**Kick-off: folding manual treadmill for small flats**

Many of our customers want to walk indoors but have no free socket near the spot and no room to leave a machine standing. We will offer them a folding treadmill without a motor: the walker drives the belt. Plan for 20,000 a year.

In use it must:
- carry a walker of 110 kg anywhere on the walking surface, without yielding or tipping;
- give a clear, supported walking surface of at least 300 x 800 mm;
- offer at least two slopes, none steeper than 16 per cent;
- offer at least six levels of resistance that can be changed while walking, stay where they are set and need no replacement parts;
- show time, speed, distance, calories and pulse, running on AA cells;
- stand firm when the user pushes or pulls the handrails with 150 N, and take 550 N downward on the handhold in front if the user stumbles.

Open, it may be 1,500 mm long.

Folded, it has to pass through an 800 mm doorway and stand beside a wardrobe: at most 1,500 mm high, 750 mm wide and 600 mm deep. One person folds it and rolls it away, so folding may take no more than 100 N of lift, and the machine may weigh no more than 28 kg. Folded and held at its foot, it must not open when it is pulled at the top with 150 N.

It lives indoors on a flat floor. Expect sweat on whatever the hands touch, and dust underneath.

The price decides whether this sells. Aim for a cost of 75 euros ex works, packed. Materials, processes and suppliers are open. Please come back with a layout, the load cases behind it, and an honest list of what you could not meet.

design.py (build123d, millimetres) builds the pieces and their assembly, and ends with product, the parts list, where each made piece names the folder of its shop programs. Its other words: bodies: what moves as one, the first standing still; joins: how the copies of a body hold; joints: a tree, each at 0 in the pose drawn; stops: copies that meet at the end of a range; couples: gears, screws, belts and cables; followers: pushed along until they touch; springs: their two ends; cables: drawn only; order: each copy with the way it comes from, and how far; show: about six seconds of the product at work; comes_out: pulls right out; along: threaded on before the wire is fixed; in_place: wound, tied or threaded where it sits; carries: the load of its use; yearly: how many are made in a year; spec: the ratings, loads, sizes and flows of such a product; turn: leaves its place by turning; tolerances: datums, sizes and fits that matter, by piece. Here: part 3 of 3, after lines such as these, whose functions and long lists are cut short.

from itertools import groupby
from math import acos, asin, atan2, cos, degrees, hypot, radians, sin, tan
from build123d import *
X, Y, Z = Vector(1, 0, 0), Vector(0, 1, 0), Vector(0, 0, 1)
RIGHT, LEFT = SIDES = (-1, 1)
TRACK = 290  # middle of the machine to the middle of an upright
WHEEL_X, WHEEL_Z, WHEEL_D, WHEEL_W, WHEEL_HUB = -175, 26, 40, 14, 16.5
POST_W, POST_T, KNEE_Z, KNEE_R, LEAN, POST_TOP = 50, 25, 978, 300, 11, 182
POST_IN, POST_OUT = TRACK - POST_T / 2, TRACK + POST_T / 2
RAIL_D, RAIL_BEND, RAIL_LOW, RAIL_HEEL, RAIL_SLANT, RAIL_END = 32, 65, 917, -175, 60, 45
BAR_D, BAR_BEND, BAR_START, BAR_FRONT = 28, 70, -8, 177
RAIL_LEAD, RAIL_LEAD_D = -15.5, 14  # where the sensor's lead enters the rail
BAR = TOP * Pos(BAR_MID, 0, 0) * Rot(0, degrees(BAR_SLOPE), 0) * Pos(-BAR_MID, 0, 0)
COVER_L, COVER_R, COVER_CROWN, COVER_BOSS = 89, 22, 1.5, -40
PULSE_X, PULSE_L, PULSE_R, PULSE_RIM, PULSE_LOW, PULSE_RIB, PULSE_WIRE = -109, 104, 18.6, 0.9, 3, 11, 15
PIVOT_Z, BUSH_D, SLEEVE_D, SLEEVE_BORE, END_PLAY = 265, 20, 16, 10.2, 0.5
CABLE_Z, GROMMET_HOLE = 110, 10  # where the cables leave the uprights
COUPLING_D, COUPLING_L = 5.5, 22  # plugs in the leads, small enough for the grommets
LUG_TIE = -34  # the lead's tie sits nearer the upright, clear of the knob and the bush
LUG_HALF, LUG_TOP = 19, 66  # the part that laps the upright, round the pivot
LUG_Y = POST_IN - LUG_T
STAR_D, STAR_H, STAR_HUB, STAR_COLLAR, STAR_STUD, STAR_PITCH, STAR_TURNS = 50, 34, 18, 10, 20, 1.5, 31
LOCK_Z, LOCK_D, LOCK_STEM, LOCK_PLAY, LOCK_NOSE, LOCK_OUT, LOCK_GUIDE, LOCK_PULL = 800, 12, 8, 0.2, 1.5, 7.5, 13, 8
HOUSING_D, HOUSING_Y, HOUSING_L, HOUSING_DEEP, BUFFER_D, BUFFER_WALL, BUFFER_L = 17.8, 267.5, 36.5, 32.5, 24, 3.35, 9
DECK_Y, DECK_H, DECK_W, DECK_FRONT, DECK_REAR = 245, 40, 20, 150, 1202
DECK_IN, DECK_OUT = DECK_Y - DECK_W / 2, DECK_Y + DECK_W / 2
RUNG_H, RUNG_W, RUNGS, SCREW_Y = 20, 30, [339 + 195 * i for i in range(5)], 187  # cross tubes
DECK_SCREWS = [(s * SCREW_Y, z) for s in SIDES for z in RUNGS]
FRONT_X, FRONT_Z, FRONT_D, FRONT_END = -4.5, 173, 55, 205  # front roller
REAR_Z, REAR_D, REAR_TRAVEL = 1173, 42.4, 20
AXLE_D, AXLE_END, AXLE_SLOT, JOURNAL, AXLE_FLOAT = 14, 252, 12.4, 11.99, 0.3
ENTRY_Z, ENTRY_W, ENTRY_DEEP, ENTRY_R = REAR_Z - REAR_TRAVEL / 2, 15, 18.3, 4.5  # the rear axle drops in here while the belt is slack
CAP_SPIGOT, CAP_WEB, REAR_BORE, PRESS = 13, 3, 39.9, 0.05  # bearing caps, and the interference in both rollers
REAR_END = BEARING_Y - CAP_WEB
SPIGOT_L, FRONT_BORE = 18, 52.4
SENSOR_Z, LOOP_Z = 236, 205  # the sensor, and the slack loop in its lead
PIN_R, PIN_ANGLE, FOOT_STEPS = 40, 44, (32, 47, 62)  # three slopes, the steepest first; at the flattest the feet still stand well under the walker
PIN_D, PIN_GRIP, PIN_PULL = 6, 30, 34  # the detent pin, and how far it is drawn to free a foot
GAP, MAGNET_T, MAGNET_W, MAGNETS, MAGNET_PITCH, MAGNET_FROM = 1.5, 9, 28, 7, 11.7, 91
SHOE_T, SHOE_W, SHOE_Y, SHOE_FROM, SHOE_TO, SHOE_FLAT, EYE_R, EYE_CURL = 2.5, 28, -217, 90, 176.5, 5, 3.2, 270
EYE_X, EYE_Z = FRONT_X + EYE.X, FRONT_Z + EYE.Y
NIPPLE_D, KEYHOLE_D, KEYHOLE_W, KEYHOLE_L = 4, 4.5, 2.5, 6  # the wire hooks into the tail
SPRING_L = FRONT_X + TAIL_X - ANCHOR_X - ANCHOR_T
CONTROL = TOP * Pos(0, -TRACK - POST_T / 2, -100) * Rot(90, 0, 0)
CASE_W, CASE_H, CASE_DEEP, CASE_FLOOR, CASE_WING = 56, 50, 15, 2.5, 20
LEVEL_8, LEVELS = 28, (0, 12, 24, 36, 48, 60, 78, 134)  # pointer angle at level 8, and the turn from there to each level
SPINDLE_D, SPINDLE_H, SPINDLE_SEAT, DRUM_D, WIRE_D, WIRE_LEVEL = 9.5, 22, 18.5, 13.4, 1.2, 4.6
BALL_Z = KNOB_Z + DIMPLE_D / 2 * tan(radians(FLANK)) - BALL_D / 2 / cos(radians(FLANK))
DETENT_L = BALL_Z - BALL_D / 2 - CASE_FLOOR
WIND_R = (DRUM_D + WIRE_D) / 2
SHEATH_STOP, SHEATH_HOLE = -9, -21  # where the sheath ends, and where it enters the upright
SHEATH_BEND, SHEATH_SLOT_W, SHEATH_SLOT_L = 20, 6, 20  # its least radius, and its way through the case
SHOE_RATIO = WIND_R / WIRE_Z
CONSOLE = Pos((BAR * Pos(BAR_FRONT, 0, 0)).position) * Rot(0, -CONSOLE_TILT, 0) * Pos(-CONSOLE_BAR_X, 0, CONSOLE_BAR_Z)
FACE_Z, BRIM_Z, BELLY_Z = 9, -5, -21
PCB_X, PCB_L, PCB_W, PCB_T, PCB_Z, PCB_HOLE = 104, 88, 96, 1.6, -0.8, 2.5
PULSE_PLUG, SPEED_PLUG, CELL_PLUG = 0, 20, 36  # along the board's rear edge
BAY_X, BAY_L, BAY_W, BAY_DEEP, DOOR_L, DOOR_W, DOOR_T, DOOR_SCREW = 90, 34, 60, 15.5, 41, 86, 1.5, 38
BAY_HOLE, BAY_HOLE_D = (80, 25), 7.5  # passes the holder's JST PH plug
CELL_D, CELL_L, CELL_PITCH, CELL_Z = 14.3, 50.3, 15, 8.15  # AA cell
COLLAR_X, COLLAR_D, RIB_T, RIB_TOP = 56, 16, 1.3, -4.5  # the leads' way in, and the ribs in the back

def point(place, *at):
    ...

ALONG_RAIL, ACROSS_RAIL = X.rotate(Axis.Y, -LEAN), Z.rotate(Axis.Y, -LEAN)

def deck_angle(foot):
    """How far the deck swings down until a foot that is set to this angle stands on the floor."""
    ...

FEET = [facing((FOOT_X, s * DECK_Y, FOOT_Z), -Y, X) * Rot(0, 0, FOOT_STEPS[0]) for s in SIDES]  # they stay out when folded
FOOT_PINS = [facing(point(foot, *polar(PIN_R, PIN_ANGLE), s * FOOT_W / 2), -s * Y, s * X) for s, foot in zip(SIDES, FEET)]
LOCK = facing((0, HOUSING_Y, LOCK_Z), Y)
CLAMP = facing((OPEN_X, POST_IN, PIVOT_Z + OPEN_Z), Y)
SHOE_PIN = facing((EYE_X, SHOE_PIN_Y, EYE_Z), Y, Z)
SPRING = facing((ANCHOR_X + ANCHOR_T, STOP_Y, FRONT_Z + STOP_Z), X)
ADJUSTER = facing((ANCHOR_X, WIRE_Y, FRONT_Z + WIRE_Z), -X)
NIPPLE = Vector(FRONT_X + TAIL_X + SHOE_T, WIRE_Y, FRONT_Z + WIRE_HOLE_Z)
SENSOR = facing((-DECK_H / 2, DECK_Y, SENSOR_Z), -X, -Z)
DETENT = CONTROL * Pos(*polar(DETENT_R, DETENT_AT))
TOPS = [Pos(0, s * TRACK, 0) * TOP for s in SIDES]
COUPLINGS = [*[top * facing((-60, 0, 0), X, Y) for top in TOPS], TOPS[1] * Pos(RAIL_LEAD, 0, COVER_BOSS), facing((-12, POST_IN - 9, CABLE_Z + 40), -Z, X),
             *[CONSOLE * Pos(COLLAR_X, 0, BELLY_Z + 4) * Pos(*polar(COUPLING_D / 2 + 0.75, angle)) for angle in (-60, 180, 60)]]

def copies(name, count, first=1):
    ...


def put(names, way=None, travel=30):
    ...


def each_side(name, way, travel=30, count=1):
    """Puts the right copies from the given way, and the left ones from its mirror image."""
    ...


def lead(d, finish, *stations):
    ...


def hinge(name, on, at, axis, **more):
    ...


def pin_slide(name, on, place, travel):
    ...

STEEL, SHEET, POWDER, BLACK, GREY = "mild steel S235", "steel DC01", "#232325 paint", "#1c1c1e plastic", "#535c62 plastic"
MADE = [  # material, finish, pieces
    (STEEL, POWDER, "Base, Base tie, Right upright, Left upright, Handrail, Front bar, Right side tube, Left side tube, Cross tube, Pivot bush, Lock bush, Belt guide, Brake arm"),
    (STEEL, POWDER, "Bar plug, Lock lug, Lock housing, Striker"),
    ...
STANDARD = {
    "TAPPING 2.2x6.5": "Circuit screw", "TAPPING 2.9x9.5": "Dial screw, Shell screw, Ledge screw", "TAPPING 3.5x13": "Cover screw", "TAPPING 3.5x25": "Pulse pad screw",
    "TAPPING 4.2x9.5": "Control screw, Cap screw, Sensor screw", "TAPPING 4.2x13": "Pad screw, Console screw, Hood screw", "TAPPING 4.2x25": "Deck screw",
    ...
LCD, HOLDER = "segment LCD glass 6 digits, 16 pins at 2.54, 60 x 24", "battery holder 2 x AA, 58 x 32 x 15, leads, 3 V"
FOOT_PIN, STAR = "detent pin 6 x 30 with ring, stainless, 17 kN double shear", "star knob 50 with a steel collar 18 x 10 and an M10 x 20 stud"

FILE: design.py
UNITS = {  # as sold: name, material, finish, grams
    "Carriage bolt": ("carriage bolt M8 x 40, GB/T 12, class 4.8, zinc plated", "zinc steel", "zinc steel", 20),
    "Circlip": ("shaft circlip DIN 471 12 x 1, groove 11.5 x 1.1", "spring steel", "blackened spring steel", 0.5),
    "Foot pin": (FOOT_PIN, "stainless steel 304", "stainless steel", 10.4), "Foot pin ring": (FOOT_PIN, "stainless steel 304", "stainless steel", 1),
    "Clamp grip": (STAR, "PA6-GF30", BLACK, 36), "Clamp stud": (STAR, "zinc steel", "zinc steel", 45),
    "Ball knob": ("ball knob 20 mm, M6, black", "phenolic plastic", "polished black plastic", 5.3),
    "Lead coupling": ("in-line plug and socket, 2 poles, 5.5 x 22 mated, 1 A", "PVC", BLACK, 1),
    "Cable nipple": ("nipple 4 x 5, cast on the brake's Bowden wire", "zinc", "zinc steel", 0.4),
    "Belt": ("endless treadmill belt 340 x 2153 x 1.4, PVC on polyester", "fabric", "#1e1f21 rubber", 1098),
    "Grip": ("foam grip sleeve 28 x 35 x 345, NBR", "foam", "#2a2a2a rubber", 18),
    "Brake magnet": ("ferrite arc magnet Y30, 15 x 28 x 9", "ferrite", "#33343a paint", 19),  # set with their poles alternating
    "Spacer": ("steel spacer 6.4 x 10 x 17", "zinc steel", "zinc steel", 6),
    "Cable adjuster": ("Bowden cable adjuster M6 x 25", "zinc steel", "zinc steel", 7),
    "Speed sensor": ("reed switch sensor with lead, 10 W", "ABS", BLACK, 4),
    "Grommet": ("rubber grommet for a 10 mm hole, 10 x 7, 1.5 mm panel", "rubber", "black rubber", 0.7),
    "Tube grommet": ("rubber grommet 10 x 7 x 1.5, soft, for round tube", "rubber", "black rubber", 0.7),
    "Cable tie": ("cable tie 2.5 x 100, nylon, 80 N", "PA6", "white plastic", 0.3),
    "LCD glass": (LCD, "glass", "grey glass", 9.2), "LCD pins": (LCD, "tinned bronze", "tin", 0.6), "LCD digits": (LCD, "polariser film", "black", 0.01),
    "Cell tray": (HOLDER, "ABS", BLACK, 6), "Cell contacts": (HOLDER, "spring steel, nickel plated", "nickel", 1),
}
PIECES = {name: {"folder": name.lower().replace(" ", "_"), "material": material, "finish": finish} for material, finish, names in MADE for name in names.split(", ")}
PIECES |= {name: {"bought": size} | ({"finish": "zinc steel"} if size.startswith("ISO") else {}) for size, names in STANDARD.items() for name in names.split(", ")}
PIECES |= {name: dict(zip(("bought", "material", "finish", "grams"), unit)) for name, unit in UNITS.items()}
for name in ("Grommet", "Tube grommet", "Cable tie", "Cell contacts", "Circlip"):
    PIECES[name]["flexible"] = True
PIECES["Belt"]["inside"] = "#6d7a85 rubber"
PIECES["Carriage bolt"]["threads"] = [{"male": True, "d": 8, "pitch": 1.25, "from": [0, 0, -40], "to": [0, 0, -18]}]
PIECES["Clamp stud"]["threads"] = [{"male": True, "d": 10, "pitch": STAR_PITCH, "from": [0, 0, -STAR_STUD], "to": [0, 0, 0]}]
PIECES["Ball knob"]["threads"] = [{"male": False, "d": 6, "pitch": 1, "from": [0, 0, 0], "to": [0, 0, 11]}]
PIECES["Cable adjuster"]["threads"] = [{"male": True, "d": 6, "pitch": 1, "from": [0, 0, -12], "to": [0, 0, 13]}]

DECK_PIECES = {
    "Right side tube": 1, "Left side tube": 1, "Cross tube": len(RUNGS), "Pivot bush": 2, "Lock bush": 1, "Striker": 1, "Pivot sleeve": 2, "Pivot washer": 2, "Pivot bolt": 2, "Hood tab": 2, "Foot fork": 2, "Belt guide": 2, "Brake arm": 1, "Cable anchor": 1,
    "Board": 1, "Laminate": 1, "Side rail": 2, "Deck screw": len(DECK_SCREWS), "Belt": 1, "Axle": 2, "Inner ring": 4, "Circlip": 4, "Axle screw": 2, "Spacer": 2, "Thrust plate": 2, "End cap": 2, "Cap washer": 2, "Cap screw": 2, "Tension washer": 2, "Tension screw": 2, "Hood": 1, "Hood screw": 4,
    "Speed sensor": 1, "Sensor screw": 1, "Shoe bolt": 1, "Shoe washer": 1, "Shoe pin": 1, "Shoe clip": 1, "Brake spring": 1, "Stop screw": 1, "Stop nut": 1, "Cable adjuster": 1, "Adjuster nut": 2,
}
HANDS = {1: "right", 2: "left"}
FACE, UP_FACE = Plane(CONSOLE).z_dir, Plane(CONSOLE).x_dir
ALONG_BAR, ACROSS_BAR = Plane(BAR).x_dir, Plane(BAR).z_dir
KNOB_UP = Plane(CONTROL).y_dir
OPEN, UNCLAMPED = deck_angle(FOOT_STEPS[0]), 360 * STAR_TURNS
FOOT_SWING = FOOT_STEPS[-1] - FOOT_STEPS[0]


SHEATH_DROP = (WIRE_LEVEL + POST_T / 2) / 2  # two opposite bends take the sheath from its stop to the upright's middle
SHEATH_DIP = acos(1 - SHEATH_DROP / SHEATH_BEND)
SHEATH_WAY = [*[("stand", point(CONTROL, WIND_R, SHEATH_STOP - 0.2 - i * SHEATH_BEND * sin(SHEATH_DIP), WIRE_LEVEL - i * SHEATH_DROP), Y * tan(dip) - KNOB_UP) for i, dip in enumerate((0, SHEATH_DIP, 0))],
              ("stand", (8, -TRACK, KNEE_Z), -Z), ("stand", (15, -TRACK, PIVOT_Z), -Z), ("stand", (0, -POST_IN - SHEATH_BEND, CABLE_Z + SHEATH_BEND), -Z), ("stand", (0, -POST_IN, CABLE_Z), Y),
              ("stand", (-55, -258, 88), -X), ("deck", (-126, -238, 180), Z), ("deck", (-100, -228, 252), (1, 0, 2)), ("deck", point(ADJUSTER, 0, 0, 24), X)]


def roller_steps(i, tube, hub):
    n = 2 * i - 1
    return [put(tube), put(f"{hub}-1", -Y), put(f"{hub}-2", Y), put(f"Axle-{i}", Y, 2 * AXLE_END),
            *[put([f"Inner ring-{n + k}", f"Outer ring-{n + k}"], s * Y, 45) for k, s in enumerate(SIDES)], *[put(f"Circlip-{n + k}", s * Y, 35) for k, s in enumerate(SIDES)]]


def coupled(n, k):
    """A core ends in a coupling's plug, and starts again from its socket."""
    plug_end, socket_end = [("stand", point(COUPLINGS[n], 0.8 * k, 0, end * COUPLING_L / 2), Plane(COUPLINGS[n]).z_dir) for end in SIDES]
    return plug_end, None, socket_end


def core(*way):
    """The lengths of one core, from coupling to coupling."""
    return [lead(1.5, "black rubber", *stations) for laid, stations in groupby(way, bool) if laid]


def pulse_lead(s, k):
    """From under a plate, along the rail and the bar, and up into the console."""
    top, x = TOPS[s > 0], PULSE_X + k * PULSE_WIRE
    return core(("stand", point(top, x, 0, PULSE_R), -ACROSS_RAIL), ("stand", point(top, x, 0, RAIL_D / 2 - 4), -ACROSS_RAIL), ("stand", point(top, x + 10, 8, 0), ALONG_RAIL),
                *coupled(s > 0, k), *to_console(s, 4 + (s > 0), k, PULSE_PLUG + 2 * s + k))


def speed_lead(k):
    """It hangs in a loop under the pivot, so that the deck can swing, is tied to the lug, and runs up the left upright."""
    return core(("deck", point(SENSOR, 5, 9 + k, 4), -Z), ("deck", (-34, DECK_Y + 5, SENSOR_Z - 12 + k), Y), ("stand", (12, DECK_OUT + 9 + k, LOOP_Z), -Z), ("stand", (-10, POST_IN - 8 + k, LOOP_Z), Z),
                ("stand", (LUG_TIE, LUG_Y + 2 + k, PIVOT_Z - LUG_HALF + 1), -X), ("stand", (-84, 275 + k, 235), -Z), ("stand", (-45, 270 + k, 190), (1, 0, -1)), *coupled(3, k),
                ("stand", (k, POST_IN, CABLE_Z), Y), ("stand", (k, TRACK, CABLE_Z + 14), Z), ("stand", (-15, TRACK, PIVOT_Z), Z), ("stand", (-15, TRACK, KNEE_Z), Z), *coupled(2, k),
                ("stand", point(TOPS[1], RAIL_LEAD, k, -RAIL_D / 2), ACROSS_RAIL), *to_console(LEFT, 6, k, SPEED_PLUG + k))


def plug(y):
    return "stand", point(CONSOLE, PCB_X - PCB_L / 2 + 2, y, PCB_Z + PCB_T + 2), UP_FACE


def to_console(s, n, k, pad):
    """Along the bar to a coupling, and from there the console's own short lead to its board."""
    return [("stand", point(BAR, BAR_START, s * TRACK + k, -2), ALONG_RAIL), ("stand", point(BAR, BAR_FRONT - BAR_BEND, s * TRACK, 0), ALONG_RAIL), ("stand", point(BAR, BAR_FRONT, s * (TRACK - BAR_BEND), 0), -s * Y),
            ("stand", point(BAR, BAR_FRONT, s * 15, 0), -s * Y), ("stand", point(BAR, BAR_FRONT + BAR_D / 2, s, 0), ALONG_RAIL), *coupled(n, k), plug(pad)]


product = {
    "name": "Folding manual treadmill",
    "yearly": 20000,
    "pieces": PIECES,
    "bodies": {
        "stand": ["Base-1"],
        "deck": [copy for name, count in DECK_PIECES.items() for copy in copies(name, count)],
        "front roller": ["Front roller-1", "Brake ring-1", "Speed magnet-1", *copies("Flywheel", 2), *copies("Outer ring", 2)],
        "rear roller": ["Rear roller-1", *copies("Bearing cap", 2), *copies("Outer ring", 2, 3)],
        "shoe": ["Brake shoe-1", "Cable nipple-1", *copies("Brake magnet", MAGNETS)],
        "knob": ["Knob-1"],
        "detent": ["Detent ball-1"],
        "lock": ["Lock pin-1", "Ball knob-1"],
        "clamp": ["Clamp stud-1", "Clamp grip-1"],
        **{f"{hand} wheel": [f"Wheel-{i}"] for i, hand in HANDS.items()},
        **{f"{hand} foot": [f"Foot-{i}", f"Foot bolt-{i}", f"Foot nut-{i}", *copies("Foot washer", 2, 2 * i - 1)] for i, hand in HANDS.items()},
        **{f"{hand} pin": [f"Foot pin-{i}", f"Foot pin ring-{i}"] for i, hand in HANDS.items()},
    },
    "joins": [
        # MIG welds
        ["Base tie-1", "Base-1", "weld"], ["Lock lug-1", "Left upright-1", "weld"], ["Console plate-1", "Front bar-1", "weld"], ["Brake arm-1", "Right side tube-1", "weld"], ["Cable anchor-1", "Right side tube-1", "weld"], ["Lock bush-1", "Left side tube-1", "weld"],
        ["Lock housing-1", "Left upright-1", "weld"], ["Striker-1", "Left side tube-1", "weld"], *[[copy, "Front bar-1", "weld"] for copy in copies("Bar plug", 2)],
        *[[f"{name}-{i}", f"{hand.title()} upright-1", "weld"] for i, hand in HANDS.items() for name in ("Saddle", "Handrail")],
        *[[copy, f"{hand.title()} side tube-1", "weld"] for i, hand in HANDS.items() for copy in (*copies("Cross tube", len(RUNGS)), f"Pivot bush-{i}", f"Hood tab-{i}", f"Foot fork-{i}")],
        *[[f"Belt guide-{i}", "Cross tube-1", "weld"] for i in HANDS],
        *[[*pair, "press"] for i in HANDS for pair in ((f"Flywheel-{i}", "Front roller-1"), (f"Outer ring-{i}", f"Flywheel-{i}"), (f"Bearing cap-{i}", "Rear roller-1"), (f"Outer ring-{i + 2}", f"Bearing cap-{i}"))],
        *[[copy, "Front bar-1", "press"] for copy in copies("Grip", 2)], ["Buffer-1", "Lock housing-1", "press"],  # stretched on
        *[[copy, "Console back-1", "press"] for copy in copies("Door insert", 2)],  # set hot
        *[[copy, "Brake shoe-1", "glue"] for copy in copies("Brake magnet", MAGNETS)],
        *[[f"Pulse plate-{i}", f"Pulse pad-{(i + 1) // 2}", "glue"] for i in (1, 2, 3, 4)],
        *[[copy, "Console top-1", "glue"] for copy in ("Overlay-1", *copies("Console trim", 2))],
        *[[copy, "LCD glass-1", "glue"] for copy in ("LCD digits-1", "LCD pins-1")],
        ["Label-1", "Overlay-1", "glue"], ["Laminate-1", "Board-1", "glue"], ["Brake ring-1", "Flywheel-1", "glue"], ["Speed magnet-1", "Flywheel-2", "glue"], ["Cell tray-1", "Console back-1", "glue"], ["LCD pins-1", "Circuit board-1", "solder"], ["Cable tie-1", "Lock lug-1", "tie"],
    ],
    "joints": [
        {"name": "lock", "type": "slide", "on": "stand", "moves": "lock", "at": LOCK.position, "axis": Y, "range": [0, LOCK_PULL]},
        # The knob comes out for folding, and goes back into the same bush
        {"name": "clamp", "type": "screw", "on": "deck", "moves": "clamp", "at": CLAMP.position, "axis": Y, "pitch": STAR_PITCH, "range": [0, UNCLAMPED], "comes_out": True},
        # The hand carries the deck on its way: folded, the lock pin holds it against the buffer, and open, its feet stand on the floor
        hinge("deck", "stand", [0, 0, PIVOT_Z], -Y, range=[0, OPEN], after={"clamp": UNCLAMPED, "lock": LOCK_PULL}, holds_by="hand"),
        *[hinge(f"{hand} foot", "deck", FEET[i - 1].position, -Y, range=[0, FOOT_SWING], after={f"{hand} pin": PIN_PULL}, holds_by=[f"Foot pin-{i}", f"Foot fork-{i}"]) for i, hand in HANDS.items()],
        *[pin_slide(f"{hand} pin", f"{hand} foot", FOOT_PINS[i - 1], 40) for i, hand in HANDS.items()],
        hinge("front roller", "deck", [FRONT_X, 0, FRONT_Z], -Y),
        hinge("rear roller", "deck", [0, 0, REAR_Z], -Y),
        hinge("knob", "stand", CONTROL.position, -Y, range=[0, LEVELS[-1]], holds_by=["Detent ball-1", "Knob-1"]),
        {"name": "detent", "type": "slide", "on": "stand", "moves": "detent", "at": point(DETENT, 0, 0, BALL_Z), "axis": Y, "range": [0, 1]},
        hinge("shoe", "deck", [EYE_X, SHOE_Y, EYE_Z], -Y, range=[0, LEVELS[-1] * SHOE_RATIO]),
        *[hinge(f"{hand} wheel", "stand", [WHEEL_X, SIDES[i - 1] * TRACK, WHEEL_Z], Y) for i, hand in HANDS.items()],
    ],
    "stops": [
        {"joint": "deck", "at": 0, "between": ["Striker-1", "Buffer-1"]},
        {"joint": "lock", "at": 0, "between": ["Ball knob-1", "Lock housing-1"]}, {"joint": "lock", "at": LOCK_PULL, "between": ["Lock pin-1", "Lock housing-1"]},
        {"joint": "clamp", "at": 0, "between": ["Clamp stud-1", "Lock lug-1"]},
        *[{"joint": "knob", "at": at, "between": ["Knob-1", "Control case-1"]} for at in (0, LEVELS[-1])],
        *[{"joint": f"{hand} foot", "at": at, "between": [f"Foot-{i}", f"Foot fork-{i}"]} for i, hand in HANDS.items() for at in (0, FOOT_SWING)],
        {"joint": "shoe", "at": 0, "between": ["Brake shoe-1", "Stop screw-1"]},
    ],
    "couples": [
        {"follows": "rear roller", "drive": "front roller", "between": ["Rear roller-1", "Front roller-1"], "belt": "Belt-1"},
        {"follows": "shoe", "drive": "knob", "ratio": SHOE_RATIO, "cable": True},
    ],
    "followers": [{"joint": "detent", "between": ["Detent ball-1", "Knob-1"], "toward": -1}],
    "springs": [
        {"copy": "Brake spring-1", "from": ["deck", SPRING.position], "to": ["shoe", point(SPRING, 0, 0, SPRING_L)]},
        {"copy": "Lock spring-1", "from": ["lock", point(LOCK, 0, 0, LOCK_GUIDE)], "to": ["stand", point(LOCK, 0, 0, HOUSING_DEEP)]},
        {"copy": "Detent spring-1", "from": ["stand", point(DETENT, 0, 0, CASE_FLOOR)], "to": ["detent", point(DETENT, 0, 0, CASE_FLOOR + DETENT_L)]},
    ],
    "cables": [
        # The brake's wire and its sheath. It is bought made up: one nipple lies in the knob's finger, the other passes the anchor and hooks into the shoe's keyhole
        lead(WIRE_D, "steel", ("knob", point(CONTROL, WIND_R + 0.3, 2, WIRE_LEVEL), -KNOB_UP), *SHEATH_WAY, ("deck", point(ADJUSTER, 0, 0, -12), X), ("shoe", NIPPLE, X)),
        lead(4, "black rubber", *SHEATH_WAY),
        *[length for k in SIDES for length in speed_lead(k)],
        *[length for s in SIDES for k in SIDES for length in pulse_lead(s, k)],
        *[lead(1.2, colour, ("stand", point(CONSOLE, BAY_X + k * CELL_PITCH / 2, BAY_W / 2 - 3, BELLY_Z + BAY_DEEP - CELL_Z), FACE), ("stand", point(CONSOLE, BAY_HOLE[0], BAY_HOLE[1] + k, BELLY_Z + BAY_DEEP + 1), FACE),
               ("stand", point(CONSOLE, BAY_HOLE[0] - 7, BAY_HOLE[1] + 3 + k, PCB_Z - 1.3), -UP_FACE), ("stand", point(CONSOLE, COLLAR_X, CELL_PLUG + k, PCB_Z), FACE), plug(CELL_PLUG + k)) for k, colour in ((-1, "black rubber"), (1, "red rubber"))],
    ],
    "order": [
        # Each weldment is powder coated before anything is screwed to it, and each cable is drawn in before its way is closed
        put("Base-1"), put("Base tie-1", Z, 40),
        put(copies("Pad", 4), -Z), put(copies("Pad screw", 4), -Z), put(copies("Wheel", 2), -X, 45),
        *each_side("Wheel bolt", -Y, 40), *each_side("Wheel washer", Y), *each_side("Wheel nut", Y),
        {"group": "right post", "steps": [put("Right upright-1"), put("Saddle-1", -Z), put("Handrail-1", Z - X, 60), put("Grommet-1", Y)]},
        {"group": "left post", "steps": [put("Left upright-1"), put("Saddle-2", -Z), put("Handrail-2", Z - X, 60), put("Lock lug-1", -Y), put("Lock housing-1", Y, 45), put("Grommet-2", -Y),
                                         put("Buffer-1", -Y), put("Lock spring-1", -Y, 45), put("Lock pin-1", -Y, 55), put("Ball knob-1", Y)]},
        put("@right post", Z, 50), put("@left post", Z, 50),
        *each_side("Carriage bolt", -Y, 45, 2), *each_side("Saddle washer", Y, count=2), *each_side("Saddle nut", Y, count=2),
        {"group": "bar", "steps": [put("Front bar-1"), put(copies("Bar plug", 2), -ALONG_BAR, 60), put("Console plate-1", FACE), {"put": copies("Grip", 2), "along": "Front bar-1"}, put("Tube grommet-1", ALONG_BAR)]},
        put(copies("Pulse pad", 2), ACROSS_RAIL), put(copies("Pulse plate", 4), ACROSS_RAIL), put(copies("Pulse pad screw", 2), -ACROSS_RAIL),
        put(copies("Lead coupling", 2), ALONG_RAIL, 125), {"put": ["Lead coupling-3"], "path": [ACROSS_RAIL * -COVER_BOSS, ALONG_RAIL * 80]},
        put("@bar", ALONG_RAIL, 70), put(copies("Bar screw", 2), ACROSS_BAR), put(copies("Bar screw", 2, 3), -ACROSS_BAR),
        put(copies("Boss cover", 2), -Y), put(copies("Screw cover", 2), Y), put(copies("Cover screw", 2), Y),

        {"group": "control", "steps": [put("Control case-1"), put("Detent spring-1", -Y), put("Detent ball-1", -Y), put("Knob-1", -Y), put("Dial-1", -Y), put("Dial screw-1", Y, 35)]},
        put("@control", -Y), put("Control screw-1", ALONG_RAIL),
        {"group": "display", "steps": [put("Circuit board-1"), put(["LCD glass-1", "LCD pins-1", "LCD digits-1"], FACE)]},
        {"group": "back", "steps": [put("Console back-1"), put(copies("Door insert", 2), -FACE), put(["Cell tray-1", "Cell contacts-1"], -FACE)]},
        {"group": "console", "steps": [
            put("Console top-1"), put(copies("Console trim", 2), FACE), put("Overlay-1", FACE), put("Label-1", FACE), put("Ledge-1", FACE), put(copies("Ledge screw", 2), -FACE), put("@display", -FACE), put(copies("Circuit screw", 4), -FACE),
            # The holder's lead and the console's short leads are plugged onto the board before the back closes
            put("@back", -FACE), put(copies("Shell screw", 4), -FACE), put(copies("Cell", 2), -FACE), put("Battery door-1", -FACE), put(copies("Door screw", 2), -FACE)]},
        put("@console", FACE), put(copies("Console screw", 2), -FACE), put(copies("Lead coupling", 3, 5), -FACE),
        {"group": "front roller", "steps": [*roller_steps(1, "Front roller-1", "Flywheel"), put("Brake ring-1", -Y, 60), put("Speed magnet-1", Y)]},
        {"group": "rear roller", "steps": roller_steps(2, "Rear roller-1", "Bearing cap")},

        {"group": "board", "steps": [put("Board-1"), put("Laminate-1", X)]},
        {"group": "shoe", "steps": [put("Brake shoe-1"), *[put(copy, -Y) for copy in copies("Brake magnet", MAGNETS)], put("Shoe pin-1", -Y, 40), put("Shoe clip-1", -Z, 15)]},
        {"group": "deck", "steps": [
            put("Right side tube-1"), put(copies("Cross tube", len(RUNGS)), Y), put("Left side tube-1", Y), *each_side("Pivot bush", -Y, 45), put("Lock bush-1", Y, 45), put("Striker-1", Y), *each_side("Hood tab", -Y),
            put([*copies("Foot fork", 2), *copies("Belt guide", 2), "Brake arm-1"], -X), put("Cable anchor-1", Y),
            put("@board", X), put("@front roller", -Z, 110), put(copies("Spacer", 2), -Z), put(copies("Axle screw", 2), X, 35),
            {"put": ["@rear roller"], "path": [Z * (ENTRY_Z - REAR_Z), X * 60]}, {"put": ["Belt-1"], "in_place": "threaded"},
            put(copies("Side rail", 2), X), put(copies("Deck screw", len(DECK_SCREWS)), X),
            put(copies("Thrust plate", 2), Z), *each_side("Cap washer", -Y), put(copies("End cap", 2), Z, 80), *each_side("Cap screw", -Y), put(copies("Tension washer", 2), Z), put(copies("Tension screw", 2), Z, 75),
            put("@shoe", Y) | {"turn": {"at": SHOE_PIN.position, "axis": -Y, "angle": 1}}, put("Shoe washer-1", -Y), put("Shoe bolt-1", -Y),
            put("Brake spring-1", Y), put("Stop screw-1", X, 70), put("Stop nut-1", -X),
            put("Adjuster nut-1", -X), put("Cable adjuster-1", -X), put("Adjuster nut-2", X, 20), {"put": ["Cable nipple-1"], "path": [Y * KEYHOLE_L, -X * 20]},
            put("Speed sensor-1", -X), put("Sensor screw-1", -X), put("Hood-1", X, 60), *each_side("Hood screw", -Y, count=2),
            put(copies("Foot", 2), -X, 70), put(["Foot washer-1", "Foot washer-4"], -Y), put(["Foot washer-2", "Foot washer-3"], Y), *each_side("Foot bolt", -Y, 50), *each_side("Foot nut", Y),
            put(["Foot pin-1", "Foot pin ring-1"], Y, 45), put(["Foot pin-2", "Foot pin ring-2"], -Y, 45)]},
        {"put": ["@deck"], "path": [Z * 20, -X * 400]}, *each_side("Pivot sleeve", -Y), *each_side("Pivot washer", -Y), *each_side("Pivot bolt", -Y, 55),
        put(["Clamp stud-1", "Clamp grip-1"], Y, 50), put("Lead coupling-4", -X), {"put": ["Cable tie-1"], "in_place": "tied"},
    ],
    "show": [
        {"move": {"clamp": UNCLAMPED}, "seconds": 0.7},
        {"move": {"lock": LOCK_PULL}, "seconds": 0.4},
        {"move": {"deck": OPEN}, "seconds": 1.8},
        {"move": {"lock": 0, "clamp": 0}, "seconds": 0.7},
        {"move": {"front roller": 1440, "knob": LEVELS[-1]}, "seconds": 2.5, "steady": True},
    ],
    "carries": [{"on": ["Board-1"], "newtons": 1080}],  # a walker of 110 kg, with the deck down
    # The press fits in both rollers are finish turned to IT7, evenly about their sizes
    "tolerances": {
        "Flywheel": {"features": [{"at": [(FRONT_BORE + PRESS) / 2, 0, -SPIGOT_L / 2], "size": "js7"}]},
        "Front roller": {"features": [{"at": [FRONT_BORE / 2, 0, s * (FRONT_END - SPIGOT_L / 2)], "size": "JS7"} for s in SIDES]},
        "Bearing cap": {"features": [{"at": [(REAR_BORE + PRESS) / 2, 0, -CAP_WEB - CAP_SPIGOT / 2], "size": "js7"}]},
        "Rear roller": {"features": [{"at": [REAR_BORE / 2, 0, s * (REAR_END - CAP_SPIGOT / 2)], "size": "JS7"} for s in SIDES]},
    },
    "spec": {"volts": 3, "size": [None, 660, 1314]},
}
